**Kick-off: unpowered ankle-foot brace with adjustable stiffness, right leg**

Gait laboratories and orthotic workshops order from our catalogue. They want one ankle-foot orthosis on which several stiffnesses can be tried in a session, where they now build a brace for each. It should resist the shin as it leans over the foot, give that work back at push-off, and leave the toes free to point.

**Wearer and shoe**
- Up to 80 kg. Calf 110 to 125 mm wide; ankle axis 75 mm above the sole of the foot; ankle bone 38 mm out from the middle of the heel.
- It goes into an ordinary shoe with room for an insole of 250 x 85 mm, and adds no more than 6 mm under the foot.
- Nothing hard on the inner side of the ankle.

**Function**
- Stiffness felt by the leg: from 12 N m/rad or less to 75 or more. The wearer changes it without tools.
- Movement: at least 50 degrees toes down and 20 degrees past neutral the other way.
- The angle at which support begins can be trimmed 3 degrees each way, and the calf support moved 50 mm in height, both without tools.

**Loads and duty**
- On the stiffest setting: 16 N m at every step, with the ankle about 10 degrees past neutral, and 32 N m at 20 degrees on stairs.
- A million steps a year, in sweat, rain and street dirt, with one service a year. A small workshop must be able to renew what wears.

**Size and mass**
- At most 0.55 kg.
- No higher than 450 mm above the shoe's insole board, to clear the knee.
- No more than 65 mm out from the skin, so that trousers go over it.

We expect to sell 100 a year. This is a middle-priced product: cost matters, but after fit and function. Processes and suppliers are open.

**Design reasoning**

## What a leaning shin asks for

The leg imposes an angle, so the stiffest setting sizes the brace. The proof load of 32 N m gives:

- 320 N at the ball of the foot, 100 mm ahead of the hinge (32 / 0.1).
- 115 N at the calf, 278.5 mm above it, or 136 N with the cuff 43 mm lower.
- 20 N m of roll, since the ball lies 62 mm inboard of an upright on the outer side (320 x 0.062). The inner side of the ankle must stay clear, so one upright takes it all.

Below, x points forward and z up from the hinge.

## A stiffness that moves by hand

| Option | At the brief's limits | Verdict |
|---|---|---|
| One-piece sprung shell | Stiffness is fixed once it is made | Out |
| Coil spring with a preload screw | Preload moves the onset, not the rate; 12 to 75 N m/rad needs spring changes | Out |
| Leaf spring with a sliding prop | Free length runs from 131.5 to 26.5 mm | Chosen |

The leaf stands in front of the upright, clamped at its top. A cable from the foot pulls its tip rearward. A stop on the cable meets the leaf about 1 degree before neutral; with the toes down, the cable slides free through the tip.

Hardened spring steel, 3.2 x 20 mm, gives 14.8 N/mm with the prop at the top (3EI/L³), or 10.8 N m/rad at the hinge. With the prop down, bending stress is 1,185 N x 26.5 mm / 34.1 mm³ = 920 MPa at proof and half that at a step. I estimate 970 MPa with the prop slightly higher, and 1,210 at the 40 N m that the worst trim can bring (970 x 40 / 32), against 1,400 where the steel takes a set. A leaf of 3.5 x 15 mm would be as stiff but come to 1,350 there, which is too near. Aluminium of equal stiffness would be 4.6 mm thick and see 225 MPa at every step; 7075 lasts a million at 150 to 180.

## How far from the hinge the cable pulls

| Cable radius | Tension at 32 N m | Consequence |
|---|---|---|
| 13.5 mm | 2.37 kN | Too near the 2.9 kN at which a 2 mm rope breaks |
| 27 mm | 1.19 kN | Chosen: factor 2.4, or 2.0 at the worst trim's 40 N m |
| 40 mm | 0.80 kN | 20 degrees and 3 of trim take 16 mm; the leaf has 14 mm to the tube |

At 27 mm, 20 degrees with the trim at its worst end takes 11.9 mm. The softest leaf has 12.4 mm before its nylon shoe lands on the tube.

## A pulley inside a closed tube

The upright is a 20 mm square tube of 7075, wall 1.1 mm. Putting the pulley inside it keeps the cable in the tube's middle plane. Slots open to the tube's foot would ease fitting, but would cut front and rear walls where the upright bends. Closed windows keep 9.8 mm of wall below each sill. The pulley's rim therefore has a gap at the top that straddles the tube, and a milled bridge closes it through the windows. The rim passes with 0.44 mm a side at the end of its play. I estimate 160 MPa at the rear window at each step.

The pulley's spoke lands on the rear notch when the toes point. If it were 11 mm wide throughout, its foot might see about 205 MPa a step with the ball alone bearing the load, above what 7075 lasts at; at 15 mm throughout it would stop the toes at 41 degrees. So it is 11 mm where it lands and 15 at its foot, below the notch's reach. Roll makes 62% of the stress and falls with the width; the cable makes the rest, which falls with its square. That leaves about 135 MPa (205 x (0.62 x 11/15 + 0.38 x (11/15)²)). The neck sees about 115 (10 N m / 117 mm³ + 593 N x 8.2 mm / 161 mm³). The rear window, at 160, goes first in the life test, and the spoke second.

Roll loads two bearings only 18.1 mm apart. With its share of cable and ball load, the worse one takes about 1.4 kN. A thin 10 mm ball bearing is rated near 0.4 kN static. Bronze bushes see about 48 MPa at slow rocking, so I use those, with stainless journals clamped to the hub.

## Getting torque past the ankle bone

A bent 3 mm plate of 7075 runs from heel to ball under 2 mm of EVA: 5 mm under the foot. Its wall leans out 22 degrees, which puts the ankle pad 40 mm from the heel's middle. A 10 mm spacer holds the plate clear of the swinging upright. Its two M5 screws, of class 10.9, give about 10 kN at 5 N m; over pads 18 mm high the joint stays shut to 30 N m of roll (10 kN x 18 / 6). The worst trim can bring 25 (20 x 40 / 32); screws at 3.5 N m would hold only to 21. The sleeve nuts are of class 70 stainless and see 265 MPa (5 kN / 18.8 mm²) of the 450 they bear.

## Holding the calf, and two hand clamps

The cuff is a double-walled nylon shell, 8 mm deep at the upright and 3.5 mm at its free end, closed by a strap. A slit collar clamps it to the tube and a loose guide steadies it 39 mm below. Collar and slider use the same cam lever, which draws their lugs 1.3 mm together. A finger-turned barrel in the pulley's base trims the cable by 2 mm each way.

## Who makes what at 100 a year

No piece repays a mould, so shapes suit printing, bar and sheet.

| Pieces | Material | Process, and what it asks |
|---|---|---|
| Upright | Aluminium 7075-T6 | Sawn tube, milled; both bush seats reamed in one pass; warning laser-marked after anodising |
| Pulley, rim bridge, spacer | Aluminium 7075-T6 | Outline milled in one set-up, second face after; inside corners 1.7 mm or more |
| Footplate | Aluminium 7075-T6 | Laser-cut, two bends at 15.5 mm radius |
| Leaf | Spring steel | Sawn bar, drilled, shot-peened, black zinc-flake paint |
| Spring mount, rear block, slider, collar, guide, shell, tip shoe | PA12 | Nylon powder printing; closed spaces need vents |
| Pivot bushes | Phosphor bronze | Turned, pressed in |
| Journals, tip bush, adjuster screw | Stainless 303 | Turned |
| Adjuster barrel | Brass C360 | Hexagon milled, tapped, nickel-plated |
| Foot bed, filler, cuff and ankle pads | Foam | Cut flat; curved ones formed warm |
| Strap, hook tape, tube band | Fabric | Cut |

Bought: two M4 cam levers, the 6 mm shoulder screw, sleeve nuts, wave spring, spring pin, rope, swage sleeves, inserts, rivets and standard fasteners. The steel rope is the only cable; there are no hoses.

## Assembly and yearly service

1. Press in the bushes, push the pulley up into the tube, fit the bridge, then journals, bolt and locknut.
2. Fit the adjuster, slider, leaf and mount.
3. Thread the cable and swage both sleeves with the ankle at neutral.
4. Bolt on the foot, stick on its pad, and slide on the cuff.

The rope and glued insole are renewed yearly. So must the aluminium pieces be, at a cost, until the life test has run well past a million steps. The workshop needs a swaging tool.

## Check against the brief

| Target | Verdict |
|---|---|
| 80 kg wearer; 16 and 32 N m | Missed with the cuff at its lowest, where the shell has no margin at 32. The rest is to be tested: once the shell is thickened, load each brace to 40 N m at both ends of the slider |
| 12 to 75 N m/rad | To be tested; estimated 10 to 90 |
| Stiffness without tools | Met: cam lever |
| 50 degrees down, 20 up | Down met: 60. Up met on the softest setting: 21 at the worst trim. Missed on the stiffest at that trim: 20 degrees would make 40 N m (90 x 0.44), over the proof load, and the shell must first be thickened to bear it |
| Trim of 3 degrees | Met: 4.2 each way |
| Cuff height 50 mm | Met: 65 mm |
| Calf 110 to 125 mm | To be tested; the padded bore is 118 mm, so pad and shell must give |
| Ankle axis and ankle bone | Met: 74 mm above the bed, 1 mm low; 40 mm to the pad |
| Shoe 250 x 85, 6 mm under foot | Insole and height met: 245 x 82, 5 mm. The plate's wall stands beside the foot and leans out past the insole, so its fit in the shoe is to be tested |
| Inner ankle clear | Met: the upright is on the outer side only, and so is the plate's wall |
| 0.55 kg | To be weighed; estimates run from 0.41 to 0.47 kg |
| 450 mm high | Met: 410 with the cuff raised |
| 65 mm from the skin | To be tested: 55 at the calf, but a slim shin lies further in beside the slider |
| A million steps, weather | Missed by the aluminium on the stiffest setting at the worst trim, where a step makes 24 N m. The rest is to be tested, once the shell is thickened; the aluminium is sized for a million steps of 16 N m, which is one year, but the rear window's 160 MPa has no sure margin against 150 to 180. The pivot has no seals, and the bare pulley and blackened mount screw need a coating against sweat |
| Workshop renewal | Met for rope and insole, with the swaging tool; changing the aluminium pieces, drawing out the pressed bushes and replacing the strap, whose rivets lie under the glued cuff pad, are to be tested |
| 100 a year | Met: no moulds |
| Middle price | Not costed |

Weak spots; all stay open, and the shell, the spoke and the upright's rear window must still change:

- Nothing limits torque on stiff settings. A crouch of 35 degrees would make 55 N m (90 x 0.61), or 63 at the worst trim (90 x 0.70), so the brace is not for crouching. A laser mark on the upright's outer side and the instructions must say so; neither exists yet. A warning stops no crouch, so the brace needs a torque limiter, unless the buyers, still to be asked, can rule crouching out.
- On the stiffest setting at the worst trim, a step of 10 degrees would make 24 N m (90 x 0.265). The spoke's foot would see about 200 MPa (135 x 24 / 16) and the rear window 240 (160 x 24 / 16), above what 7075 lasts a million at. Both must be made stronger; how far is to be worked out, counting the stairs, where each step at that trim gives the window 400 (160 x 40 / 16).
- At proof the cuff shell may reach 41 MPa at a screw hole, and with the cuff at its lowest about 48 (41 x 136 / 115), at which PA12 breaks. The nylon round those screws must be thickened until the lowest cuff has margin at 40 N m and lasts a million steps, each now 24 MPa (48 x 16 / 32), or 36 at the worst trim (48 x 24 / 32); how far is to be worked out, and the screws grow with it.
- The foot cannot tilt sideways, so uneven ground adds roll that no sum here counts. That load is to be worked out, and the buyers asked whether they need the tilt.

The model that follows doesn't have the thicker shell, the stronger spoke and rear window, the coatings or a torque limiter yet. Next:

1. Ask the buyers about crouching and sideways tilt, and work out the roll from uneven ground. Then size and draw the shell round its screws, the spoke, the rear window and, unless crouching is ruled out, a torque limiter; specify the coatings and write the warning. Release waits for all of these.
2. Load a brace to 40 N m at both ends of the slider, then run the life test; release waits for both.
3. Price the brace and the yearly aluminium set before release, since whoever orders a brace must reckon with both.

design.py (build123d, millimetres) builds the pieces and their assembly, and ends with product, the parts list, where each made piece names the folder of its shop programs. Its other words: bodies: what moves as one, the first standing still; joins: how the copies of a body hold; joints: a tree, each at 0 in the pose drawn; after: joints that move first; holds_by: the pair that keeps a setting, or hand, or load; lifted: off the floor for this move; stops: copies that meet at the end of a range; couples: gears, screws, belts and cables; followers: pushed along until they touch; cables: drawn only; order: each copy with the way it comes from, and how far; show: about six seconds of the product at work; stands: false if it is held, hung or bolted down; comes_out: pulls right out; flexes: a piece that bends as the hinge; in_place: wound, tied or threaded where it sits; yearly: how many are made in a year; spec: the ratings, loads, sizes and flows of such a product; turn: leaves its place by turning; tolerances: datums, sizes and fits that matter, by piece. Part 1 of 2:

FILE: design.py
"""Passive ankle-foot orthosis for a right leg, with a leaf spring whose stiffness a slider sets.

On shank and foot alike x points forward, y toward the leg and z up, from the ankle hinge.
"""
import math

from build123d import *


HINGE_HEIGHT = 136.8
LEAN = 11
POINTED = 37  # plantarflexion from neutral

# The leg imposes an angle, so the stiffest setting sizes the brace: 90 N m/rad from cuff to sole.
RATED = 16  # N m at the ankle at every step, which bends it 10 degrees
PROOF = 2 * RATED  # N m at 20 degrees, on stairs; the worst trim brings 40, and each brace is loaded to that at both ends of the slider's travel before it is fitted
DOWN_STOP = 60  # plantarflexion at which the pulley lands on the upright

TUBE, TUBE_R = 20, 3
TUBE_WALL = 1.1
TUBE_TOP, TUBE_FOOT, TUBE_FOOT_R = 309, -13, 2
WINDOW_W, WINDOW_R, WINDOW_SILL = 9.4, 3, 11  # the pulley's rim runs through both walls, over 0.4 clear at either end of its play
ARCH_Z, ARCH_R, APEX_R = 25, 20, 2.5  # the windows close in pointed arches, which spread the stress: 160 MPa at a step, with the cuff's twist
NOTCH_W, NOTCH_R = 12, 2  # the pulley's spoke stops on the top of the rear notch
ACCESS_D = 6.5  # way to the rear bridge screw
BAND_Z, BAND_H, BAND_T = 29, 13, 1.5

# Pivot: a shoulder screw with the head and thread of ISO 7379 clamps two journals to the pulley. They rock in greased bronze bushes.
PIVOT_D, PIVOT_L, PIVOT_THREAD_L = 6, 22, 9.5  # the shoulder ends inside the outer journal
PIVOT_HEAD_D, PIVOT_HEAD_H = 10, 4.5
FLANGE_D, FLANGE_T, RECESS_D, RECESS_DEPTH = 15, 1.1, 12, 0.3
SEAT_D, SEAT_L, PRESS = 12, 2.4, 0.03  # the bushes are pressed in with a sealing compound
JOURNAL_D, JOURNAL_PLAY, END_PLAY = 10, 0.05, 0.4  # the nut's load stays within journals and hub
FACE_BREAK = 0.15  # journals and hub meet on rings of 42 mm2; the locknut takes 4 N m, for 3.5 kN and 83 MPa
THRUST_RIM_D, THRUST_RIM_T = 11.6, 1

# Pulley
PULLEY_R, RIM_R, PULLEY_T = 28, 20.5, 8
HUB_R, SPOKE_W = 7, 11
SPOKE_NECK, SPOKE_KNEE, SPOKE_FOOT_W = -8.2, -12, 15  # the spoke widens below the notch's reach, for 135 MPa at a step
SCALLOP_R, SCALLOP_FLOOR = 5, -17.5
RELIEF_W, RELIEF_DEPTH = 1, 0.6
CUTTER_R, BOSS_BLEND_R = 1.7, 3  # inside corners; the larger one is where the rim takes the cable's load
BOLT_X, BOLT_Z, BOLT_HOLE, BOSS_R = 18, -11.5, 5.3, 6
HEAD_SEAT_D, HEAD_SEAT_DEPTH = 10.2, 1
PILOT_D, PILOT_DEPTH = 7.1, 2.5  # the footplate's sleeve nuts are dowels through plate, spacer and pulley
BASE_W, BASE_KNEE, BASE_FLOOR = 31, -26, -32.4
BAY_W, BAY_TOP = 13.1, -23.2
EDGE_BREAK, DRILL_POINT = 0.3, 140
NOTCH_TOP = (SPOKE_W / 2 - (TUBE / 2 - TUBE_WALL) * math.cos(math.radians(DOWN_STOP))) / math.sin(math.radians(DOWN_STOP))
JOURNAL_L = (TUBE - PULLEY_T + END_PLAY) / 2 + FLANGE_T - RECESS_DEPTH

# Cable: 7 x 19 stainless rope, renewed yearly. It carries 0.6 kN at a step and 1.2 at the proof torque, and breaks at 2.9; a sample of each lot of swaged sleeves is pulled to 2.4.
CABLE_D, CABLE_R = 2, 27
GROOVE_W, CABLE_BEND = 2.3, 11.5  # the groove leads it into the adjuster on a curve where it lies still
SLEEVE_D, SLEEVE_L, CRIMP_L, CRIMP_DEPTH = 4.2, 10, 7, 0.3
STOP_GAP, STOP_DROOP, TAIL = 17, 6, 7

BRIDGE_FLOOR, BRIDGE_HALF, BRIDGE_TAPER = 17, 11.5, 14
SHOULDER_X, SHOULDER_T = 10.3, 1.5  # its round lower corners sit on two shoulders, between which the upright just passes
EAR_T, EAR_ANGLE = 2, 48
EAR_SCREW_R, EAR_SCREW_ANGLE, EAR_TAP_DEPTH = 23.7, 39, 3.7
EAR_HOLE, EAR_SINK = 2.2, 4.6
CORE_D, CORE_PAST = 1.6, 0.8  # drilled beyond the M2 threads

# Neutral adjuster: a trapped barrel draws a hollow M5 screw along the cable
ADJUSTER_Z = -29
BARREL_AF, BARREL_FLANGE_D, BARREL_FLANGE_T = 7, 9, 0.8
BARREL_WASHER_BORE, BARREL_WASHER_D, BARREL_WASHER_T = 5.3, 9, 1
WAVE_BORE, WAVE_D, WAVE_T = 5.2, 6.8, 1.5  # a wave spring, 2.5 free and 0.8 solid, keeps the setting with 9 N: a finger turns the slack barrel
BARREL_L = BAY_W - BARREL_WASHER_T - WAVE_T
STUD_D, STUD_PITCH, STUD_BORE, STUD_L, STUD_THREAD_L = 5, 0.8, 2.2, 21, 12
STUD_REAR, STUD_TRAVEL, STUD_HOLE = -3.5, 2, 5.1  # its rear end stays within the barrel
STUD_FLAT, STUD_FLAT_L, STUD_ENTRY_D, STUD_ENTRY_L = 1.9, 5.7, 2.4, 9
KEY_X, KEY_D, KEY_L, KEY_DEPTH = 12.5, 2, 6, 6.7  # an ISO 8752 spring pin over the flat keys the screw
KEY_SPRING, KEY_WALL, KEY_SLIT = 0.05, 0.4, 0.3  # 2.3 across when free; drawn nearly closed
KEY_PLAY = 0.2
KEY_Z = ADJUSTER_Z + STUD_FLAT + KEY_PLAY + KEY_D / 2

# With the slider 0, 50 and 103 down the hinge has 10, 28 and 175 N m/rad, and the whole brace 10, 24 and 90.
# At its worst setting the shot-peened leaf has 485 MPa in a step and 970 on stairs; it takes a set at 1400.
LEAF_X, LEAF_T, LEAF_W, LEAF_EDGE_R = 24, 3.2, 20, 0.5
LEAF_TIP, LEAF_L, EYE_UP = 27, 158, 3.5
SHOE_T, SHOE_H, SHOE_SLOT = 0.9, 14, 5  # the tip lands on a nylon shoe; beyond, cable and frame give at 140 N m/rad
SHOE_R, SHOE_CREST = 150, 26  # its face rolls on the upright at the slope of the bent leaf
SHOE_CENTRE = Vector(SHOE_T - math.sqrt(SHOE_R ** 2 - SHOE_CREST ** 2), SHOE_CREST)  # rearward and up from the tip's rear edge
EYE_D, BUSH_BORE, BUSH_FLANGE_D, BUSH_FLANGE_T, BUSH_BREAK = 4.6, 2.3, 6, 0.8, 0.2
BELL_R, BELL_L = 10, 3  # the bush's bell mouth leads the cable to the pulley without a kink
BELL_D = BUSH_BORE + 2 * (BELL_R - math.sqrt(BELL_R ** 2 - BELL_L ** 2))
GLUE_GAP = 0.05

MOUNT_Z, MOUNT_H, MOUNT_W, MOUNT_EDGE_R = 164, 26, 21, 1.5
MOUNT_FRONT, MOUNT_REAR, SADDLE = 33, -25.5, 1
MOUNT_SCREW_Z, MOUNT_HOLE = 175, 5.3  # the locknut takes 1 N m, so that the nylon doesn't creep
WASHER_D, WASHER_T, WASHER_PLAY = 15, 1.2, 0.5  # sunk ISO 7093 washers spread the mount screw's load
POCKET_W, POCKET_DEPTH, POCKET_WALL, POCKET_WEB = 14, 10, 2.5, 9  # both blocks bear on the upright's corners
REAR_POCKET_DEPTH = 11  # the rear block bears only the washer, on its web
SEAM_X, SEAM_W, SEAM_DEPTH = -14, 1.5, 1.5
SLIDE_PLAY, GUIDE_PLAY, LEAD_IN = 0.2, 0.25, 0.5  # a side: across the slit collars, and all round in the closed guide
JAW_BITE = 0.02  # fore and aft the slit collars have no play: open, they spring apart and slide with a light drag
PROP_R, PROP_UP = 60, 15  # the leaf rolls on a crown high in the slider, which sets the stiffest rate
COLLAR_L, COLLAR_W, COLLAR_H, COLLAR_R = 29, 27, 17, 3
SLIT, LUG_T, LUG_TIP, RIB_T, RIB_REAR = 2.4, 5, -26, 2.3, -13.6
RIB_BLEND_R = 20  # the slider's front ribs carry the clamp's pull, and run out into its side without a notch
CLAMP_Y, CLAMP_HOLE = -20.5, 4.5
SLIDER_Z, SLIDER_FRONT = 153.5, 30
COLLAR_Z, GUIDE_Z, GUIDE_H = 278.5, 239.5, 13
TAB_SPAN, TAB_H, TAB_T = 50, 7, 5.5
FOOT_W, CUFF_SCREW_X, INSERT_D, INSERT_DEPTH = 18, 5, 4, 4.3  # under each insert a screw's clearance hole goes on through the wall, and takes the melt

# Cam lever. The thread lock of its screw is a nylon patch, so that the grip can be set again.
CAM_R, CAM_THROW, CAM_PAST_CENTRE = 5.5, 1.1, 5
CAM_OPEN = 120  # the collars are free here: the screw is set to take up at 105, and shutting then draws the lugs 1.3 closer, for a grip of 100 N or more
LEVER_W, FORK_W, FORK_R, CAM_PIN_D = 11.5, 4.4, 7, 6
THRUST_D, THRUST_T = 10, 3.2
LEVER_FACE = [(1.6, 7), (-0.8, 11.5), (-4, 20), (-5.2, 28), (-5.2, 34.5)]
LEVER_BACK = [(-8.2, 34.5), (-8.3, 29), (-6.9, 20), (-4.4, 10)]
LUG_X = SLIT / 2 + LUG_T
CAM_X = -(LUG_X + THRUST_T + CAM_R + CAM_THROW)

CALF_X, CALF_R, SHELL_Y = -12, 70, 15.5  # 118 wide within the pad, for a calf of 110 to 125
SHELL_Z, SHELL_H, SHELL_CORNER_R = 225, 72, 15
SHELL_T, LINER_T = 1, 0.9  # the outer wall, and the inner one on which the pad is glued
SHELL_FLAT, TONGUE_R, TONGUE_ANGLE = 22, 26, 20
SHELL_START = 100  # the inner end stops short of the calf's widest place
HOOP_W, HOOP_ROOT, HOOP_END, HOOP_COUNT = 0.8, 8, 3.5, 6  # deepest at the upright, where the strap's pull bends them most
VENT_D, VENT_ANGLES = 4, (140, 190, 240)  # the powder leaves here and at both ends
LAND_W, LAND_R, LAND_T, WELL_D = 20, 3, 4.5, 6.5  # solid lands carry the cuff's twist into the screws, whose heads lie sunk in them
COLLAR_LAND_H, GUIDE_LAND_H, CUFF_SCREW_L = 16, 10, 8  # the collar has no play and takes most of the twist
RIVET_LAND_W, RIVET_LAND_T = 22, 2.5
FLARE_Z, FLARE_R, FLARE_ANGLE = 65, 8, 48
BEAD_Z, BEAD_W, BEAD_H, BEAD_FROM, BEAD_TO = 5.5, 7, 1, 115, 255
PAD_T, PAD_Z, PAD_H, PAD_CORNER_R, PAD_TONGUE_ANGLE = 5, -4, 88, 30, 26
PAD_START = 94
TAPE_T, TAPE_Z, TAPE_H, TAPE_FROM, TAPE_TO = 1, 18, 38, 106, 248
STRAP_T, STRAP_W, STRAP_Z, STRAP_RISE, STRAP_END = 1, 54, 28.5, 10.5, 250
SHIN_R = 40
ANCHOR_L, ANCHOR_W, RIVET_HOLE = 21, 22, 3.1
CUFF_HOLE, RIVET_WASHER_T = 3.4, 0.5
ANCHOR_Z = (COLLAR_Z + GUIDE_Z) / 2 - SHELL_Z
HOOP_PITCH = (FLARE_Z - HOOP_W) / (HOOP_COUNT - 1)
RIVET_GRIP = RIVET_LAND_T + STRAP_T + RIVET_WASHER_T

SOLE_Z, PLATE_T, BEND_R = -79, 3.04, 15.5
SIDE_TAB_W, SIDE_TAB_TOP, SIDE_TAB_R = 58, -2, 10
SIDE_TAB_Y, KINK_Z, WALL_LEAN, HEAD_NOTCH_R = 14, -39, 22, 6  # the wall leans out from the heel, so that the tab clears the ankle bone
WALL_REAR, WALL_FRONT, SOLE_REAR, SOLE_FRONT = -SIDE_TAB_W / 2, 74, -42, 100  # the bilge runs out on a slant at both ends, so that no notch lies in the load's way
WEB_H, WEB_R = 12, 16
SOLE_CORNERS = [(106, 47.5, 6), (106, 71, 9), (76, 71, 30), (35, 56, 30), (0, 56, 20), (-28, 75, 12), (-51, 75, 12), (-51, 56, 10)]  # with their radii
HEEL_Y, BALL_X = 62, 100
BED_T, FILLER_T, BED_PLAY = 2, 3, 0.3  # the bed lies on the plate, and the filler beside it down to the shoe
ROCKER_X, ROCKER_R = 115, 150  # ahead of the plate there is only foam, which bends with the toes
BED_CORNERS = [(128, 26, 60), (178, 66, 36), (170, 105, 22), (100, 110, 120), (20, 88, 150), (-71, 96, 28), (-71, 33, 28)]
SPACER_IN, SPACER_OUT, SPACER_FOOT = 16.5, 27, -20  # one block, round the swing of the upright's foot
SPACER_L = SIDE_TAB_Y - PULLEY_T / 2
NUT_D, NUT_L, NUT_HEAD_D, NUT_THREAD_L, NUT_SINK = 7, 15, 10.5, 10, 10.8
ANKLE_PAD_T, ANKLE_PAD_REAR, ANKLE_PAD_FRONT = 5, -35, 29
ANKLE_PAD_FLOOR, ANKLE_PAD_SHOULDER, ANKLE_PAD_TOP = -35, -4, 2

LOW = (Align.CENTER, Align.CENTER, Align.MIN)
HIGH = (Align.CENTER, Align.CENTER, Align.MAX)


def polar(radius, degrees):
    return Vector(radius, 0).rotate(Axis.Z, degrees)


def nearest(shapes, *spots):
    return [min(shapes, key=lambda shape: (shape.center() - Vector(spot)).length) for spot in spots]


def span(x0, x1, y0, y1, radius=0):
    """A rectangle between its limits."""
    with BuildSketch() as sketch:
        with Locations(((x0 + x1) / 2, (y0 + y1) / 2)):
            Rectangle(x1 - x0, y1 - y0)
        if radius:
            fillet(sketch.vertices(), radius)
    return sketch.sketch


def rounded(*corners):
    """A polygon through corners (x, y); a third number rounds that corner."""
    with BuildSketch() as sketch:
        Polygon(*(corner[:2] for corner in corners), align=None)
        for x, y, radius in (corner for corner in corners if len(corner) == 3):
            fillet(nearest(sketch.vertices(), (x, y)), radius)
    return sketch.sketch


# ---------------------------------------------------------------- upright and spring

def window():
    """A window for the rim, across and up: round at its sill, and pointed at its head."""
    half = WINDOW_W / 2
    turn = math.degrees(math.acos((ARCH_R - half) / (ARCH_R - APEX_R)))
    with BuildSketch() as sketch:
        with BuildLine():
            FilletPolyline((-half, ARCH_Z), (-half, WINDOW_SILL), (half, WINDOW_SILL), (half, ARCH_Z), radius=WINDOW_R)
            right, left = (JernArc((way * half, ARCH_Z), (0, 1), ARCH_R, way * turn) for way in (1, -1))
            TangentArc(right @ 1, left @ 1, tangent=right % 1)
        make_face()
    return sketch.sketch


def make_upright():
    with BuildPart() as part:
        with BuildSketch(Plane.XY.offset(TUBE_FOOT)):
            RectangleRounded(TUBE, TUBE, TUBE_R)
            RectangleRounded(TUBE - 2 * TUBE_WALL, TUBE - 2 * TUBE_WALL, TUBE_R - TUBE_WALL, mode=Mode.SUBTRACT)
        extrude(amount=TUBE_TOP - TUBE_FOOT)
        with BuildSketch(Plane.YZ):
            add(window())
            add(span(-NOTCH_W / 2, NOTCH_W / 2, TUBE_FOOT - NOTCH_W, NOTCH_TOP, NOTCH_R))
        extrude(amount=TUBE, both=True, mode=Mode.SUBTRACT)
        with BuildSketch(Plane.XZ):
            add(span(-TUBE, TUBE, TUBE_FOOT - 1, TUBE_FOOT + TUBE_FOOT_R))
            add(span(-TUBE / 2, TUBE / 2, TUBE_FOOT, 0, TUBE_FOOT_R), mode=Mode.SUBTRACT)
            Circle(SEAT_D / 2)  # H7 seats of the bushes
        extrude(amount=TUBE, both=True, mode=Mode.SUBTRACT)
        with BuildSketch(Plane.XZ), Locations((0, EAR_SCREW_R)):
            Circle(ACCESS_D / 2)
        extrude(amount=-TUBE, mode=Mode.SUBTRACT)
        with BuildSketch(Plane.YZ), Locations((0, MOUNT_SCREW_Z)):
            Circle(MOUNT_HOLE / 2)
        extrude(amount=TUBE, both=True, mode=Mode.SUBTRACT)
    return part.part


def make_pivot_bush():
    """The flange stands on z = 0."""
    with BuildPart() as part:
        Cylinder(FLANGE_D / 2, FLANGE_T, align=LOW)
        Cylinder((SEAT_D + PRESS) / 2, SEAT_L, align=HIGH)
        with Locations((0, 0, FLANGE_T)):
            CounterBoreHole(JOURNAL_D / 2, RECESS_D / 2, RECESS_DEPTH)
        rims = part.edges().filter_by(GeomType.CIRCLE).group_by(Axis.Z)
        chamfer([rims[0].sort_by(SortBy.RADIUS)[-1], rims[2].sort_by(SortBy.RADIUS)[0], rims[-1].sort_by(SortBy.RADIUS)[-1]], EDGE_BREAK)
    return part.part


def make_pivot_journal():
    """Its thrust rim stands on z = 0, and its other end bears on the pulley's hub."""
    with BuildPart() as part:
        Cylinder(THRUST_RIM_D / 2, THRUST_RIM_T, align=LOW)
        Cylinder((JOURNAL_D - JOURNAL_PLAY) / 2, JOURNAL_L, align=HIGH)
        Hole(PIVOT_D / 2)  # H7 on the 6 mm shoulder
        rims = part.edges().filter_by(GeomType.CIRCLE).group_by(Axis.Z)
        chamfer(rims[0].sort_by(SortBy.RADIUS)[-1], FACE_BREAK)
        chamfer(part.edges().filter_by(GeomType.CIRCLE).group_by(Axis.Z)[-1], EDGE_BREAK)
    return part.part


def make_tube_band():
    """Hook tape round three sides of the upright: the slider's lower buffer."""
    half, end = (TUBE + BAND_T) / 2, TUBE / 2 - TUBE_R
    with BuildPart() as part:
        with BuildSketch():
            with BuildLine():
                FilletPolyline((end, half), (-half, half), (-half, -half), (end, -half), radius=TUBE_R + BAND_T / 2)
            trace(line_width=BAND_T)
        extrude(amount=BAND_H)
    return part.part


def make_leaf_spring():
    """Its rear face lies at x = 0 and its tip at z = 0."""
    with BuildPart() as part:
        extrude(span(0, LEAF_T, -LEAF_W / 2, LEAF_W / 2, LEAF_EDGE_R), LEAF_L)
        with BuildSketch(Plane.YZ):
            with Locations((0, EYE_UP)):
                Circle(EYE_D / 2)
            with Locations((0, MOUNT_SCREW_Z - LEAF_TIP)):
                Circle(MOUNT_HOLE / 2)
        extrude(amount=LEAF_T, mode=Mode.SUBTRACT)
    return part.part


def make_tip_bush():
    with BuildPart() as part:
        Cylinder(BUSH_FLANGE_D / 2, BUSH_FLANGE_T, align=LOW)
        Cylinder((EYE_D - GLUE_GAP) / 2, LEAF_T, align=HIGH)
        Hole(BUSH_BORE / 2)
        ends = part.edges().filter_by(GeomType.CIRCLE).group_by(Axis.Z)
        chamfer([ends[0].sort_by(SortBy.RADIUS)[-1], ends[-1].sort_by(SortBy.RADIUS)[0]], BUSH_BREAK)
        with BuildSketch(Plane.XZ):
            with BuildLine():
                throat, mouth = (BUSH_BORE / 2, BELL_L - LEAF_T), (BELL_D / 2, -LEAF_T)
                TangentArc(throat, mouth, tangent=(0, -1))
                Polyline(mouth, (0, mouth[1]), (0, throat[1]), throat)
            make_face()
        revolve(axis=Axis.Z, mode=Mode.SUBTRACT)
    return part.part


def make_tip_shoe():
    """Glued behind the leaf's tip, astride the cable. It has the leaf's origin."""
    with BuildPart() as part:
        with BuildSketch(Plane.XZ):
            add(span(-SHOE_H, 0, 0, SHOE_H))
            with Locations((-SHOE_CENTRE.X, SHOE_CENTRE.Y)):
                Circle(SHOE_R, mode=Mode.INTERSECT)
        extrude(amount=LEAF_W / 2 - LEAF_EDGE_R, both=True)
        with BuildSketch(Plane.YZ):
            SlotCenterToCenter(2 * EYE_UP, SHOE_SLOT, rotation=90)
        extrude(amount=-SHOE_H, mode=Mode.SUBTRACT)
    return part.part


def saddle_block(depth, pocket_depth):
    """A block from the upright's face to x = depth, with lips that sit on its corners."""
    with BuildPart() as part:
        extrude(span(TUBE / 2, depth, -MOUNT_W / 2, MOUNT_W / 2), MOUNT_H)
        fillet(part.edges(), MOUNT_EDGE_R)
        with BuildSketch(Plane.YZ.offset(TUBE / 2 - SADDLE)), Locations((0, MOUNT_H / 2)):
            Rectangle(TUBE - 0.4, MOUNT_H - 2 * MOUNT_EDGE_R - 0.4)
        extrude(amount=SADDLE + MOUNT_EDGE_R)
        with BuildSketch():
            RectangleRounded(TUBE, TUBE, TUBE_R)
        extrude(amount=MOUNT_H, mode=Mode.SUBTRACT)
        with BuildSketch(Plane.YZ.offset(TUBE / 2)):
            add(span(-POCKET_W / 2, POCKET_W / 2, POCKET_WALL, MOUNT_H - POCKET_WALL, MOUNT_EDGE_R))
            with Locations((0, MOUNT_SCREW_Z - MOUNT_Z)):
                Rectangle(MOUNT_W, POCKET_WEB, mode=Mode.SUBTRACT)
        extrude(amount=pocket_depth, mode=Mode.SUBTRACT)
        with Locations(Plane.YZ.offset(depth)), Locations((0, MOUNT_SCREW_Z - MOUNT_Z)):
            CounterBoreHole(MOUNT_HOLE / 2, (WASHER_D + WASHER_PLAY) / 2, WASHER_T, depth)
    return part.part


def make_spring_mount():
    with BuildPart() as part:
        add(saddle_block(MOUNT_FRONT, POCKET_DEPTH))
        with BuildSketch(Plane.XZ):
            add(span(LEAF_X, LEAF_X + LEAF_T + GLUE_GAP, 0, LEAF_TIP + LEAF_L - MOUNT_Z + 2 * SLIDE_PLAY))
            with Locations((LEAF_X + LEAF_T / 2, 0)):
                Trapezoid(LEAF_T + 2 * LEAD_IN, LEAD_IN, 45, align=(Align.CENTER, Align.MIN))
        extrude(amount=MOUNT_W, both=True, mode=Mode.SUBTRACT)
    return part.part


def make_rear_block():
    """Backs the mount screw. It is built on the +x side and turned half round on the upright."""
    with BuildPart() as part:
        add(saddle_block(-MOUNT_REAR, REAR_POCKET_DEPTH))
        with BuildSketch(Plane.YZ.offset(-SEAM_X)):
            add(span(-MOUNT_W, MOUNT_W, 0, MOUNT_H))
            add(span(SEAM_DEPTH - MOUNT_W / 2, MOUNT_W / 2 - SEAM_DEPTH, 0, MOUNT_H - SEAM_DEPTH), mode=Mode.SUBTRACT)
        extrude(amount=SEAM_W / 2, both=True, mode=Mode.SUBTRACT)
    return part.part


# ---------------------------------------------------------------- collars

def tube_way(height, fore, side):
    """The room of the upright in a collar, with its play fore and aft and to each side, and a lead-in at each mouth."""
    with BuildPart() as part:
        for z, flare in ((-height / 2, LEAD_IN), (LEAD_IN - height / 2, 0), (height / 2 - LEAD_IN, 0), (height / 2, LEAD_IN)):
            with BuildSketch(Plane.XY.offset(z)):
                RectangleRounded(TUBE + 2 * (fore + flare), TUBE + 2 * (side + flare), TUBE_R + fore + flare)
        loft(ruled=True)
    return part.part


def slit_collar(front, front_r):
    """A collar that reaches to x = front, slit on the outer side between two ribbed lugs."""
    side, rib_front = -COLLAR_W / 2, COLLAR_L / 2
    with BuildPart() as part:
        with BuildSketch() as plan:
            add(span(-COLLAR_L / 2, front, side, -side))
            fillet(plan.vertices().group_by(Axis.X)[-1], front_r)
            fillet(plan.vertices().group_by(Axis.X)[0], COLLAR_R)
            Polygon((RIB_REAR, 0), (RIB_REAR, side), (-LUG_X, LUG_TIP), (LUG_X, LUG_TIP), (rib_front, side), (rib_front, 0), align=None)
            if front > rib_front:
                fillet(nearest(plan.vertices(), (rib_front, side)), RIB_BLEND_R)
        extrude(amount=COLLAR_H / 2, both=True)
        chamfer(part.edges().group_by(Axis.Z)[0] + part.edges().group_by(Axis.Z)[-1], LEAD_IN)
        with BuildSketch() as pockets:
            add(span(-COLLAR_L, COLLAR_L, LUG_TIP - 1, side + COLLAR_R))
            add(span(-LUG_X, LUG_X, LUG_TIP - 1, 0), mode=Mode.SUBTRACT)
            add(span(-COLLAR_L / 2, 0, side, -side, COLLAR_R), mode=Mode.SUBTRACT)
            add(span(-LUG_X, front, side, -side, front_r), mode=Mode.SUBTRACT)
        extrude(pockets.sketch, COLLAR_H / 2 - RIB_T, both=True, mode=Mode.SUBTRACT)
        extrude(span(-SLIT / 2, SLIT / 2, LUG_TIP, 0), COLLAR_H, both=True, mode=Mode.SUBTRACT)
        add(tube_way(COLLAR_H, -JAW_BITE, SLIDE_PLAY), mode=Mode.SUBTRACT)
        with BuildSketch(Plane.YZ), Locations((CLAMP_Y, 0)):
            Circle(CLAMP_HOLE / 2)
        extrude(amount=LUG_X, both=True, mode=Mode.SUBTRACT)
    return part.part


def make_slider():
    """Props the leaf from behind, and guides it between two cheeks."""
    half = LEAF_W / 2 + 2 * SLIDE_PLAY
    with BuildPart() as part:
        add(slit_collar(SLIDER_FRONT, 1))
        with BuildSketch(Plane.XZ):
            add(span(LEAF_X - COLLAR_R, SLIDER_FRONT + 1, -COLLAR_H, COLLAR_H))
            with Locations((LEAF_X - PROP_R, PROP_UP - COLLAR_H / 2)):
                Circle(PROP_R, mode=Mode.SUBTRACT)
        extrude(amount=half, both=True, mode=Mode.SUBTRACT)
        fillet(nearest(part.edges(), (LEAF_X, 0, -COLLAR_H / 2)), LEAD_IN)
    return part.part


def cuff_foot(height):
    """The land on which the shell is screwed; the strap passes beside it."""
    with BuildPart() as part:
        extrude(span(-FOOT_W / 2, FOOT_W / 2, COLLAR_W / 2 - 1, SHELL_Y), height / 2 - LEAD_IN, both=True)
    return part.part


def insert_holes():
    with BuildPart() as part:
        for d, depth in ((INSERT_D, INSERT_DEPTH), (CUFF_HOLE, SHELL_Y - TUBE / 2)):
            with BuildSketch(Plane.XZ.offset(-SHELL_Y)), GridLocations(2 * CUFF_SCREW_X, 0, 2, 1):
                Circle(d / 2)
            extrude(amount=depth)
    return part.part


def make_cuff_collar():
    with BuildPart() as part:
        add(slit_collar(COLLAR_L / 2, COLLAR_R))
        add(cuff_foot(COLLAR_H))
        add(insert_holes(), mode=Mode.SUBTRACT)
    return part.part


def make_cuff_guide():
    """Slides freely on the upright. Its front tab lies over the strap; on a left leg the other one does."""
    with BuildPart() as part:
        with BuildSketch():
            RectangleRounded(COLLAR_L, COLLAR_W, COLLAR_R - 1)
        extrude(amount=GUIDE_H / 2, both=True)
        chamfer(part.edges().group_by(Axis.Z)[0] + part.edges().group_by(Axis.Z)[-1], LEAD_IN)
        with BuildPart() as tabs:
            extrude(span(-TAB_SPAN / 2, TAB_SPAN / 2, COLLAR_W / 2 - TAB_T, COLLAR_W / 2), TAB_H / 2, both=True)
            fillet(tabs.edges().filter_by(lambda edge: edge.center().Y < COLLAR_W / 2 - 1), MOUNT_EDGE_R)
        add(cuff_foot(GUIDE_H))
        add(tube_way(GUIDE_H, GUIDE_PLAY, GUIDE_PLAY), mode=Mode.SUBTRACT)
        add(insert_holes(), mode=Mode.SUBTRACT)
    return part.part


# ---------------------------------------------------------------- pulley

FLANK_ANGLE = 180 + math.degrees(math.atan2(-BASE_KNEE, BASE_W / 2) - math.acos(PULLEY_R / math.hypot(BASE_W / 2, BASE_KNEE)))
BOLTS = [(-BOLT_X, BOLT_Z), (BOLT_X, BOLT_Z)]
EAR_SCREWS = [polar(EAR_SCREW_R, 90 + way * EAR_SCREW_ANGLE) for way in (-1, 1)]
SCALLOP = Vector(SPOKE_FOOT_W / 2 + SCALLOP_R, SCALLOP_FLOOR + SCALLOP_R)
# The cable leaves the rear flank round this centre, and enters the adjuster.
BEND_CENTRE = Vector((CABLE_R - CABLE_BEND - (ADJUSTER_Z + CABLE_BEND) * polar(1, FLANK_ANGLE).Y) / polar(1, FLANK_ANGLE).X, ADJUSTER_Z + CABLE_BEND)


def keystone():
    """The bridge's place in the rim: two flanks, which curve in to its floor."""
    top = PULLEY_R + 2
    wide = BRIDGE_HALF + math.tan(math.radians(BRIDGE_TAPER)) * (top - BRIDGE_FLOOR)
    return rounded((BRIDGE_HALF, BRIDGE_FLOOR, CUTTER_R), (wide, top), (-wide, top), (-BRIDGE_HALF, BRIDGE_FLOOR, CUTTER_R))


def ear_sector(angle):
    with BuildSketch() as sketch:
        Polygon((0, 0), polar(2 * PULLEY_R, 90 - angle), polar(2 * PULLEY_R, 90 + angle), align=None)
    return sketch.sketch


def pulley_outline():
    flank = polar(PULLEY_R, FLANK_ANGLE)
    rear = [(flank.X, flank.Y), (-BASE_W / 2, BASE_KNEE), (-BASE_W / 2, BASE_FLOOR)]
    with BuildSketch() as opening:
        Circle(RIM_R)
        add(span(-PULLEY_R, PULLEY_R, -PULLEY_R, SCALLOP.Y), mode=Mode.SUBTRACT)
        with Locations(SCALLOP, (-SCALLOP.X, SCALLOP.Y)):
            Circle(SCALLOP_R)
        with Locations(*BOLTS):
            Circle(BOSS_R, mode=Mode.SUBTRACT)
        Circle(HUB_R, mode=Mode.SUBTRACT)
        spoke = [(SPOKE_FOOT_W / 2, -PULLEY_R), (SPOKE_FOOT_W / 2, SPOKE_KNEE), (SPOKE_W / 2, SPOKE_NECK), (SPOKE_W / 2, 0)]
        Polygon(*spoke, *((-x, z) for x, z in reversed(spoke)), align=None, mode=Mode.SUBTRACT)
        lip = BRIDGE_FLOOR - SHOULDER_T
        add(span(-PULLEY_R, PULLEY_R, lip, PULLEY_R), mode=Mode.SUBTRACT)
        above, below = ([(way * x, z) for way in (-1, 1)] for x, z in ((BOLT_X + 1, BOLT_Z + BOSS_R), (BOLT_X - BOSS_R + 2, BOLT_Z - BOSS_R + 1)))
        necks = [(way * SPOKE_W / 2, z) for way in (-1, 1) for z in (-HUB_R / 2, SPOKE_NECK)]
        fillet(nearest(opening.vertices(), *above, (-RIM_R, lip), (RIM_R, lip), *necks), BOSS_BLEND_R)
        fillet(nearest(opening.vertices(), *below), CUTTER_R)
    with BuildSketch() as sketch:
        Circle(PULLEY_R)
        Polygon(*rear, *((-x, z) for x, z in reversed(rear)), align=None)
        fillet(nearest(sketch.vertices(), (-BASE_W / 2, BASE_KNEE), (BASE_W / 2, BASE_KNEE)), 2 * CUTTER_R)
        add(span(-BAY_W / 2, BAY_W / 2, BASE_FLOOR - BAY_W, BAY_TOP, CUTTER_R), mode=Mode.SUBTRACT)
        add(opening.sketch, mode=Mode.SUBTRACT)
        add(keystone(), mode=Mode.SUBTRACT)
        add(span(-SHOULDER_X, SHOULDER_X, HUB_R + 1, PULLEY_R), mode=Mode.SUBTRACT)
    return sketch.sketch


def groove_floor():
    """The line on which the cable lies, from its run-out at the front to the adjuster."""
    floor, bend = CABLE_R - CABLE_D / 2, CABLE_BEND - CABLE_D / 2
    with BuildLine() as line:
        Line((floor, BOLT_Z), (floor, 0))
        rim = CenterArc((0, 0), floor, 0, FLANK_ANGLE)
        turn = CenterArc(BEND_CENTRE, bend, FLANK_ANGLE, 270 - FLANK_ANGLE)
        Line(rim @ 1, turn @ 0)
        Line(turn @ 1, (1 - BAY_W / 2, (turn @ 1).Y))
    return line.line


def groove():
    far, end = 2 * PULLEY_R, (1 - BAY_W / 2, ADJUSTER_Z + CABLE_D / 2)
    with BuildSketch() as sketch:
        with BuildLine():
            add(groove_floor())
            Polyline(end, (end[0], -far), (-far, -far), (-far, far), (far, far), (far, BOLT_Z), (CABLE_R - CABLE_D / 2, BOLT_Z))
        make_face()
    return sketch.sketch


def spoke_relief():
    """A shallow step along the foot of the spoke."""
    with BuildSketch() as sketch:
        with Locations(*((way * (SCALLOP.X - RELIEF_W), SCALLOP.Y - 2 * RELIEF_W) for way in (-1, 1))):
            Circle(SCALLOP_R - RELIEF_W)
    return sketch.sketch


def make_pulley():
    """Lies flat: y is up on the foot, and +z is the outer side."""
    inner, outer = -PULLEY_T / 2, PULLEY_T / 2
    with BuildPart() as part:
        extrude(pulley_outline(), outer, both=True)
        extrude(groove(), GROOVE_W / 2, both=True, mode=Mode.SUBTRACT)
        with BuildSketch(Plane.XY.offset(inner)):
            add(ear_sector(EAR_ANGLE))
            Circle(BRIDGE_FLOOR, mode=Mode.SUBTRACT)
        extrude(amount=EAR_T, mode=Mode.SUBTRACT)
        extrude(Pos(Z=outer) * spoke_relief(), -RELIEF_DEPTH, mode=Mode.SUBTRACT)
        with Locations((0, 0, outer)), Locations(*BOLTS):
            CounterBoreHole(BOLT_HOLE / 2, HEAD_SEAT_D / 2, HEAD_SEAT_DEPTH)
        with Locations((0, 0, inner)):
            with Locations(*BOLTS):
                Cylinder(PILOT_D / 2, PILOT_DEPTH, align=LOW, mode=Mode.SUBTRACT)
            with Locations(*EAR_SCREWS):
                Cylinder(1, EAR_T + EAR_TAP_DEPTH, align=LOW, mode=Mode.SUBTRACT)  # M2
                Cylinder(CORE_D / 2, EAR_T + EAR_TAP_DEPTH + CORE_PAST, align=LOW, mode=Mode.SUBTRACT)
            with Locations((KEY_X, KEY_Z)):
                Cylinder(KEY_D / 2, KEY_DEPTH, align=LOW, mode=Mode.SUBTRACT)
        Hole(PIVOT_D / 2)  # H7 on the 6 mm shoulder
        mouths = part.edges().filter_by(GeomType.CIRCLE).filter_by(lambda edge: abs(edge.center().Z) > outer - 0.1)
        chamfer(mouths.filter_by(lambda edge: edge.is_closed and round(2 * edge.radius, 2) in (PILOT_D, KEY_D)), EDGE_BREAK)
        chamfer(part.edges().filter_by(GeomType.CIRCLE).filter_by(lambda edge: math.isclose(2 * edge.radius, PIVOT_D) and edge.is_closed), FACE_BREAK)
        with BuildSketch(Plane.YZ), Locations((ADJUSTER_Z, 0)):
            Circle(STUD_HOLE / 2)
        extrude(amount=BASE_W, mode=Mode.SUBTRACT)
    return part.part


def bridge_outline():
    with BuildSketch() as sketch:
        add(keystone())
        Circle(PULLEY_R, mode=Mode.INTERSECT)
    return sketch.sketch


def ear_outline():
    """The bridge's inner face, with an ear at each end."""
    with BuildSketch() as sketch:
        add(ear_sector(EAR_ANGLE - 1))
        with BuildSketch(mode=Mode.SUBTRACT) as below:
            Circle(RIM_R)
            add(span(-RIM_R, RIM_R, BRIDGE_FLOOR, PULLEY_R), mode=Mode.SUBTRACT)
            fillet(below.vertices().group_by(Axis.Y)[-1], BOSS_BLEND_R)
        Circle(PULLEY_R, mode=Mode.INTERSECT)
    return sketch.sketch


def make_rim_bridge():
    """Closes the rim inside the upright. It sits on the pulley's shoulders, and its ears, in steps on the inner side, only keep it there."""
    with BuildPart() as part:
        extrude(bridge_outline(), PULLEY_T / 2, both=True)
        with BuildSketch(Plane.XY.offset(-PULLEY_T / 2)):
            add(ear_outline())
        extrude(amount=EAR_T)
        extrude(groove(), GROOVE_W / 2, both=True, mode=Mode.SUBTRACT)
        with Locations(Plane.YX.offset(PULLEY_T / 2)), Locations(*((spot.Y, spot.X) for spot in EAR_SCREWS)):
            CounterSinkHole(EAR_HOLE / 2, EAR_SINK / 2, EAR_T, 90)
    return part.part


def make_adjuster_screw():
    """Hollow M5 screw, from its threaded end at z = 0. The flat looks along +y."""
    with BuildPart() as part:
        Cylinder(STUD_D / 2, STUD_L, align=LOW)
        chamfer(part.edges().filter_by(GeomType.CIRCLE), EDGE_BREAK)
        with Locations(Plane.YX):
            CounterBoreHole(STUD_BORE / 2, STUD_ENTRY_D / 2, STUD_ENTRY_L, STUD_L)
        chamfer(part.edges().filter_by(GeomType.CIRCLE).group_by(Axis.Z)[0].sort_by(SortBy.RADIUS)[0], BUSH_BREAK)
        with Locations((0, STUD_FLAT, KEY_X - STUD_REAR)):
            Box(STUD_D, STUD_D, STUD_FLAT_L, align=(Align.CENTER, Align.MIN, Align.CENTER), mode=Mode.SUBTRACT)
    return part.part


def barrel_hexagon():
    with BuildSketch() as sketch:
        RegularPolygon(BARREL_AF / 2, 6, major_radius=False, rotation=30)
    return sketch.sketch


def make_adjuster_barrel():
    """Its flange, at z = 0, takes the cable's pull to the pulley's rear lug."""
    with BuildPart() as part:
        extrude(barrel_hexagon(), BARREL_L)
        Cylinder(BARREL_FLANGE_D / 2, BARREL_FLANGE_T, align=LOW)
        Hole(STUD_D / 2, BARREL_L)  # M5
    return part.part


# ---------------------------------------------------------------- foot

def spacer_outline():
    """Two pads that back the pulley's bosses and rim, and a tie between them."""
    with BuildSketch() as sketch:
        Circle(SPACER_OUT)
        add(span(-SPACER_OUT, SPACER_OUT, SPACER_FOOT, SIDE_TAB_TOP), mode=Mode.INTERSECT)
        Circle(SPACER_IN, mode=Mode.SUBTRACT)
        fillet(sketch.vertices(), CUTTER_R)
    return sketch.sketch


def make_footplate_spacer():
    """Holds the footplate clear of the upright, and takes the foot's roll on its whole face. It lies as the pulley does."""
    with BuildPart() as part:
        extrude(spacer_outline(), SPACER_L, dir=(0, 0, 1))
        with Locations((0, 0, SPACER_L)), Locations(*BOLTS):
            Hole(PILOT_D / 2)
    return part.part


# The footplate's two bends lie along x: the kink under the tab, and the bilge between wall and sole.
OUTER_R = BEND_R + PLATE_T
KINK = Vector(0, SIDE_TAB_Y + OUTER_R, KINK_Z + OUTER_R * math.tan(math.radians(WALL_LEAN / 2)))
BILGE = Vector(0, SIDE_TAB_Y + (KINK_Z - SOLE_Z) * math.tan(math.radians(WALL_LEAN)) + OUTER_R * math.tan(math.radians(45 - WALL_LEAN / 2)), SOLE_Z + OUTER_R)
WALL_H = (KINK - BILGE).length
BED_Z = SOLE_Z + PLATE_T


def sole_outline():
    """From heel to ball, with a waist under the arch."""
    return rounded((SOLE_REAR, BILGE.Y), (SOLE_FRONT, BILGE.Y), *SOLE_CORNERS)


def wall_outline():
    """From the bilge up to the kink. Its web stiffens the sole toward the ball."""
    return rounded((WALL_REAR, 0), (WALL_FRONT, 0), (SIDE_TAB_W / 2, WEB_H, WEB_R), (SIDE_TAB_W / 2, WALL_H), (WALL_REAR, WALL_H))


def tab_outline():
    half = SIDE_TAB_W / 2
    with BuildSketch() as sketch:
        add(rounded((-half, KINK.Z), (half, KINK.Z), (half, SIDE_TAB_TOP, SIDE_TAB_R), (-half, SIDE_TAB_TOP, SIDE_TAB_R)))
        Circle(HEAD_NOTCH_R, mode=Mode.SUBTRACT)
    return sketch.sketch


def bilge(floor, thickness):
    """A layer of the bend from the sole up to the wall, between its slanted ends."""
    angle = 90 - WALL_LEAN
    with BuildPart() as part:
        with BuildSketch(Plane.XZ.offset(-BILGE.Y)):
            add(span(SOLE_REAR - 1, SOLE_FRONT + 1, floor, floor + thickness))
        revolve(axis=Axis(BILGE, (-1, 0, 0)), revolution_arc=angle)
        for share in (k / 8 for k in range(-1, 10)):
            with BuildSketch(Plane(BILGE, x_dir=(1, 0, 0), z_dir=Vector(0, -1, 0).rotate(Axis.X, -share * angle))):
                add(span(SOLE_REAR + share * (WALL_REAR - SOLE_REAR), SOLE_FRONT + share * (WALL_FRONT - SOLE_FRONT), -OUTER_R - 1, BED_T + 1 - BEND_R))
        loft(mode=Mode.INTERSECT)
    return part.part


def make_footplate():
    outward = Vector(0, -1, 0).rotate(Axis.X, WALL_LEAN)
    with BuildPart() as part:
        with BuildSketch(Plane.XY.offset(SOLE_Z)):
            add(sole_outline())
        extrude(amount=PLATE_T)
        add(bilge(SOLE_Z, PLATE_T))
        with BuildSketch(Plane(BILGE + outward * BEND_R, x_dir=(1, 0, 0), z_dir=outward)):
            add(wall_outline())
        extrude(amount=PLATE_T)
        with BuildSketch(Plane.XY.offset(KINK.Z)):
            add(span(-SIDE_TAB_W / 2, SIDE_TAB_W / 2, SIDE_TAB_Y, SIDE_TAB_Y + PLATE_T))
        revolve(axis=Axis(KINK, (1, 0, 0)), revolution_arc=WALL_LEAN)
        with BuildSketch(Plane.XZ.offset(-SIDE_TAB_Y)):
            add(tab_outline())
        extrude(amount=-PLATE_T)
        with Locations(Plane.ZX.offset(SIDE_TAB_Y + PLATE_T)), Locations(*((z, x) for x, z in BOLTS)):
            CounterSinkHole(PILOT_D / 2, NUT_SINK / 2, PLATE_T, 90)
    return part.part


def bed_outline():
    """An insole, cut back along the footplate's wall."""
    with BuildSketch() as sketch:
        add(rounded(*BED_CORNERS))
        add(span(SOLE_REAR - BED_T, SOLE_FRONT + BED_T, 0, BILGE.Y), mode=Mode.SUBTRACT)
    return sketch.sketch


def filler_outline():
    with BuildSketch() as sketch:
        add(bed_outline())
        with BuildSketch(mode=Mode.SUBTRACT):
            add(sole_outline())
            offset(amount=BED_PLAY)
        add(span(SOLE_REAR - BED_T, SOLE_FRONT + BED_T, 0, BILGE.Y + 2 * BED_T), mode=Mode.SUBTRACT)
    return sketch.sketch


def insole(outline, thickness):
    """A layer of foam over the level of the plate's top face, or under it: flat to the ball of the foot, and curved up under the toes."""
    with BuildPart() as last:
        with BuildSketch(Plane.XZ):
            add(span(-2 * ROCKER_R, ROCKER_X + ROCKER_R, BED_Z, BED_Z + 3 * ROCKER_R, ROCKER_R))
        extrude(amount=-ROCKER_R)
        extrude(Pos(Z=SOLE_Z) * outline, ROCKER_R, dir=(0, 0, 1), mode=Mode.INTERSECT)
    with BuildPart() as part:
        for face in last.faces().filter_by(lambda face: face.normal_at().Z < -0.5):
            thicken(face, -thickness)
    return part.part


def make_foot_bed():
    """Its flap lines the bilge, along the foot's outer edge."""
    with BuildPart() as part:
        add(insole(bed_outline(), BED_T))
        add(bilge(BED_Z, BED_T))
    return part.part


def make_bed_filler():
    return insole(filler_outline(), -FILLER_T)


def ankle_pad_outline():
    rear, front = (ANKLE_PAD_REAR, ANKLE_PAD_SHOULDER), (ANKLE_PAD_FRONT, ANKLE_PAD_SHOULDER)
    with BuildSketch() as sketch:
        with BuildLine():
            Polyline(rear, (ANKLE_PAD_REAR, ANKLE_PAD_FLOOR), (ANKLE_PAD_FRONT, ANKLE_PAD_FLOOR), front)
            ThreePointArc(front, ((ANKLE_PAD_REAR + ANKLE_PAD_FRONT) / 2, ANKLE_PAD_TOP), rear)
        make_face()
        fillet(sketch.vertices(), 2)
    return sketch.sketch


def make_ankle_pad():
    with BuildPart() as part:
        extrude(ankle_pad_outline(), ANKLE_PAD_T, dir=(0, 0, 1))
    return part.part


# ---------------------------------------------------------------- cuff
# These pieces stand round the calf's axis, with z = 0 at the shell's lower edge.

TONGUE = Vector(SHELL_FLAT, TONGUE_R - CALF_R)
CUFF_SCREWS = [(way * CUFF_SCREW_X - CALF_X, z - SHELL_Z) for z in (COLLAR_Z, GUIDE_Z) for way in (-1, 1)]
RIVETS = [(way * CUFF_SCREW_X - CALF_X, ANCHOR_Z) for way in (-1, 1)]
# The strap curves round the tongue, the shin and the calf (centre, radius, from and to in degrees), and runs straight between them.
STRAP_R = CALF_R + TAPE_T
SHIN = Vector(SHELL_FLAT + TONGUE_R - SHIN_R, STRAP_R - SHIN_R)
STRAP_CURVES = [(TONGUE, TONGUE_R, -90, 0), (SHIN, SHIN_R, 0, 90), (Vector(), STRAP_R, 90, STRAP_END)]
STRAP_ARCS = [math.radians(end - start) * (radius + STRAP_T / 2) for _, radius, start, end in STRAP_CURVES]
STRAP_RUNS = [STRAP_ARCS[0], SHIN.Y - TONGUE.Y, STRAP_ARCS[1], SHIN.X, STRAP_ARCS[2]]
# The inner wall, on which the pad lies, runs round a centre further from the upright.
LEG, LEG_R = Vector(0, (HOOP_ROOT - HOOP_END) / 2), CALF_R - (HOOP_ROOT + HOOP_END) / 2
PAD_R, PAD_INSET = LEG_R - PAD_T / 2, HOOP_ROOT + PAD_T / 2
PAD_RUNS = [math.radians(270 - PAD_START) * PAD_R, SHELL_FLAT, math.radians(PAD_TONGUE_ANGLE) * (TONGUE_R - PAD_INSET)]

PAD_CORNER = Vector(3 - PAD_CORNER_R, PAD_H / 2 + 0.2 - PAD_CORNER_R)  # the centre of a corner, from the middle of the pad's end


def cuff_line(radius, inset, start, tongue):
    """Round the calf, along the flat at the upright, and into the tongue."""
    with BuildLine() as line:
        back = CenterArc((0, radius + inset - CALF_R), radius, start, 270 - start)
        Line(back @ 1, (SHELL_FLAT, inset - CALF_R))
        CenterArc(TONGUE, TONGUE_R - inset, 270, tongue)
    return line.wire()


def across(spot, outward):
    """The upright plane through a layer of the cuff: x outward, y up."""
    return Plane(spot, x_dir=polar(1, outward), z_dir=polar(1, outward - 90))


def wall_plan(outer, inner):
    """The shell's plan from so far inside its outer face to so far inside its inner one."""
    lines = [cuff_line(CALF_R - outer, outer, SHELL_START, TONGUE_ANGLE), cuff_line(LEG_R + inner, HOOP_ROOT - inner, SHELL_START, TONGUE_ANGLE)]
    with BuildSketch() as sketch:
        with BuildLine():
            add(lines)
            for end in (0, 1):
                Line(lines[0] @ end, lines[1] @ end)
        make_face()
    return sketch.sketch

def make_cuff_shell():
    with BuildPart() as part:
        with BuildSketch(across(polar(CALF_R - SHELL_T / 2, SHELL_START), SHELL_START)):
            with BuildLine():
                Line((0, 0), (0, FLARE_Z))
                JernArc((0, FLARE_Z), (0, 1), FLARE_R, -FLARE_ANGLE)
            trace(line_width=SHELL_T)
        sweep(path=cuff_line(CALF_R - SHELL_T / 2, SHELL_T / 2, SHELL_START, TONGUE_ANGLE))
        with BuildSketch():
            trace(cuff_line(LEG_R + LINER_T / 2, HOOP_ROOT - LINER_T / 2, SHELL_START, TONGUE_ANGLE), LINER_T)
        extrude(amount=SHELL_H, dir=(0, 0, 1))
        with BuildSketch(*(Plane.XY.offset(k * HOOP_PITCH) for k in range(HOOP_COUNT))):
            add(wall_plan(SHELL_T / 2, LINER_T / 2))
        extrude(amount=HOOP_W, dir=(0, 0, 1))
        with BuildSketch(Plane.XZ.offset(CALF_R - SHELL_T / 2)):
            for z, height in ((COLLAR_Z, COLLAR_LAND_H), (GUIDE_Z, GUIDE_LAND_H)):
                with Locations((-CALF_X, z - SHELL_Z)):
                    RectangleRounded(LAND_W, height, LAND_R)
        extrude(amount=(SHELL_T + LINER_T) / 2 - HOOP_ROOT)
        with BuildSketch(Plane.XZ.offset(CALF_R - SHELL_T / 2)), Locations((-CALF_X, ANCHOR_Z)):
            Rectangle(RIVET_LAND_W, HOOP_PITCH + 3)
        extrude(amount=SHELL_T / 2 - RIVET_LAND_T)
        with BuildSketch(across(polar(CALF_R, BEAD_FROM), BEAD_FROM)), Locations((0, BEAD_Z)):
            Ellipse(BEAD_H, BEAD_W / 2)
            Rectangle(BEAD_W, 2 * BEAD_W, align=(Align.MAX, Align.CENTER), mode=Mode.SUBTRACT)
        revolve(axis=Axis.Z, revolution_arc=BEAD_TO - BEAD_FROM)
        ends = ((polar(CALF_R, SHELL_START), SHELL_START + 10, -1), (TONGUE + polar(TONGUE_R, 270 + TONGUE_ANGLE), 270 + TONGUE_ANGLE / 2, 1))
        for spot, outward, way in ends:
            with BuildSketch(Plane(spot, x_dir=polar(way, outward + 90), z_dir=polar(way, outward))):
                add(span(-SHELL_CORNER_R - 1, SHELL_CORNER_R, -SHELL_CORNER_R, SHELL_H + SHELL_CORNER_R))
                add(span(-3 * SHELL_CORNER_R, -1, -0.2, SHELL_H + 0.2, SHELL_CORNER_R), mode=Mode.SUBTRACT)
            extrude(amount=SHELL_CORNER_R, both=True, mode=Mode.SUBTRACT)
        for angle in VENT_ANGLES:
            with BuildSketch(Plane(LEG + polar(LEG_R, angle), x_dir=polar(1, angle + 90), z_dir=polar(1, angle))), Locations((0, FLARE_Z / 2)):
                with GridLocations(0, HOOP_PITCH, 1, HOOP_COUNT - 1):
                    Circle(VENT_D / 2)
            extrude(amount=1.5 * LINER_T, both=True, mode=Mode.SUBTRACT)
        for spots, floor in ((CUFF_SCREWS, LAND_T), (RIVETS, RIVET_LAND_T)):
            with BuildSketch(Plane.XZ.offset(CALF_R - floor)), Locations(*spots):
                Circle(WELL_D / 2)
            extrude(amount=-HOOP_ROOT, mode=Mode.SUBTRACT)
        with BuildSketch(Plane.XZ.offset(CALF_R)):
            with Locations(*CUFF_SCREWS):
                Circle(CUFF_HOLE / 2)
            with Locations(*RIVETS):
                Circle(RIVET_HOLE / 2)
        extrude(amount=-LAND_T, mode=Mode.SUBTRACT)
    return part.part


def pad_station(along):
    """The cut through the pad at a distance along its middle."""
    back, flat, _ = PAD_RUNS
    if along <= back:
        angle = PAD_START + math.degrees(along / PAD_R)
        return across(LEG + polar(PAD_R, angle), angle)
    if along <= back + flat:
        return across((along - back, PAD_INSET - CALF_R), 270)
    angle = 270 + math.degrees((along - back - flat) / (TONGUE_R - PAD_INSET))
    return across(TONGUE + polar(TONGUE_R - PAD_INSET, angle), angle)


def pad_corner(end, top):
    """What the round corner of the flat pad lacks, once it lies in the shell."""
    with BuildPart() as part:
        for turn in range(0, 71, 10):
            corner = PAD_CORNER + polar(PAD_CORNER_R, 90 - turn)
            low, high = sorted((top * corner.Y, top * PAD_H))
            with BuildSketch(pad_station(sum(PAD_RUNS) + corner.X if end > 0 else -corner.X)), Locations((0, PAD_H / 2)):
                add(span(-PAD_T, PAD_T, low, high))
        loft()
    return part.part


def make_cuff_pad():
    with BuildPart() as part:
        with BuildSketch():
            trace(cuff_line(PAD_R, PAD_INSET, PAD_START, PAD_TONGUE_ANGLE), PAD_T)
        extrude(amount=PAD_H, dir=(0, 0, 1))
        for end in (-1, 1):
            for top in (-1, 1):
                add(pad_corner(end, top), mode=Mode.SUBTRACT)
    return part.part


def make_hook_tape():
    with BuildPart() as part:
        with BuildSketch(across((0, 0), TAPE_FROM)):
            add(span(CALF_R, CALF_R + TAPE_T, 0, TAPE_H))
        revolve(axis=Axis.Z, revolution_arc=TAPE_TO - TAPE_FROM)
    return part.part


def make_strap():
    """Loop webbing: riveted behind the upright, over the shin, and closed on the back of the shell."""
    tongue, shin, calf = ([across(centre + polar(radius + STRAP_T / 2, angle), angle) for angle in range(start, end + 1, 5)] for centre, radius, start, end in STRAP_CURVES)
    with BuildPart() as part:
        for index, planes in enumerate([tongue, [tongue[-1], shin[0]], shin, [shin[-1], calf[0]], calf]):
            for k, plane in enumerate(planes):
                along = sum(STRAP_RUNS[:index]) + STRAP_RUNS[index] * k / (len(planes) - 1)
                with BuildSketch(plane), Locations((0, STRAP_Z + STRAP_RISE * along / sum(STRAP_RUNS))):
                    Rectangle(STRAP_T, STRAP_W)
            loft()
        with BuildSketch(Plane.XZ.offset(CALF_R)):
            add(span(SHELL_FLAT - ANCHOR_L, SHELL_FLAT, ANCHOR_Z - ANCHOR_W / 2, ANCHOR_Z + ANCHOR_W / 2))
            with Locations(*RIVETS):
                Circle(RIVET_HOLE / 2, mode=Mode.SUBTRACT)
        extrude(amount=STRAP_T)
    return part.part


# ---------------------------------------------------------------- bought parts

def screw(d, length, head, socket):
    """head: its outline (r, z) from the bearing face up; socket: across flats and depth."""
    tip, top = 0.12 * d, head[-1][1]
    with BuildPart() as part:
        with BuildSketch(Plane.XZ):
            Polygon((0, -length), (d / 2 - tip, -length), (d / 2, tip - length), *head, (0, top), align=None)
        revolve(axis=Axis.Z)
        with BuildSketch(Plane.XY.offset(top)):
            RegularPolygon(socket[0] / 2, 6, major_radius=False)
        extrude(amount=-socket[1], mode=Mode.SUBTRACT)
    return part.part


def dome(d, head_d, rim, crown_d, height):
    """The outline of a round head."""
    first = math.asin(crown_d / head_d)
    turns = [math.pi / 2 + (first - math.pi / 2) * k / 6 for k in range(7)]
    return [(d / 2, 0), (head_d / 2, 0), *((head_d / 2 * math.sin(t), rim + (height - rim) * math.cos(t) / math.cos(first)) for t in turns)]


def nut(d, flats, height, collar=0):
    with BuildPart() as part:
        with BuildSketch():
            RegularPolygon(flats / 2, 6, major_radius=False)
        extrude(amount=height)
        with BuildSketch(Plane.XZ):
            Polygon((0, 0), (flats / 2, 0), (flats * 0.58, flats / 16), (flats * 0.58, height - flats / 16), (flats / 2, height), (0, height), align=None)
        revolve(axis=Axis.Z, mode=Mode.INTERSECT)
        if collar:
            with Locations((0, 0, height)):
                Cylinder(0.47 * flats, collar, align=LOW)
            fillet(part.edges().sort_by(Axis.Z)[-1], flats / 12)
        Hole(d / 2, 2 * (height + collar))
    return part.part


def ring(bore, outside, height):
    with BuildPart() as part:
        with BuildSketch():
            Circle(outside / 2)
            Circle(bore / 2, mode=Mode.SUBTRACT)
        extrude(amount=height)
    return part.part


def make_pivot_bolt():
    with BuildPart() as part:
        add(screw(5, PIVOT_L + PIVOT_THREAD_L, [(2.5, 0), (PIVOT_HEAD_D / 2, 0), (PIVOT_HEAD_D / 2, PIVOT_HEAD_H - 0.5), (PIVOT_HEAD_D / 2 - 0.5, PIVOT_HEAD_H)], (3, 2.5)))
        Cylinder((PIVOT_D - 0.02) / 2, PIVOT_L, align=HIGH)
    return part.part


def make_cam_lever():
    """Turns about z. The cam bears toward +x, just past its centre, and the handle points along +y."""
    centre = polar(CAM_THROW, -CAM_PAST_CENTRE)
    with BuildPart() as part:
        with BuildSketch():
            with BuildLine():
                cam = CenterArc(centre, CAM_R, 180, 230)
                Spline(cam @ 1, *LEVER_FACE, tangents=(cam % 1, (0, 1)))
                TangentArc(LEVER_FACE[-1], LEVER_BACK[0], tangent=(0, 1))
                Spline(*LEVER_BACK, cam @ 0, tangents=((0, -1), cam % 0))
            make_face()
        extrude(amount=LEVER_W / 2, both=True)
        fillet(part.edges().group_by(Axis.Z)[0] + part.edges().group_by(Axis.Z)[-1], 0.8)
        Cylinder(FORK_R, FORK_W, mode=Mode.SUBTRACT)
        Hole(CAM_PIN_D / 2 + 0.03)
    return part.part


def make_cam_seat():
    """The lever's fixed part: its barrel pin, and the thrust washer on which the cam bears."""
    with BuildPart() as part:
        Cylinder(CAM_PIN_D / 2, LEVER_W)
        with Locations((CAM_R + CAM_THROW, 0, 0)):
            Cylinder(THRUST_D / 2, THRUST_T, rotation=(0, 90, 0), align=LOW)
        chamfer(part.edges().filter_by(GeomType.CIRCLE), EDGE_BREAK)
        Cylinder(2, CAM_PIN_D, rotation=(0, 90, 0), mode=Mode.SUBTRACT)  # M4
        with Locations((CAM_R, 0, 0)):
            Cylinder(2.1, 2 * THRUST_T, rotation=(0, 90, 0), align=LOW, mode=Mode.SUBTRACT)
    return part.part
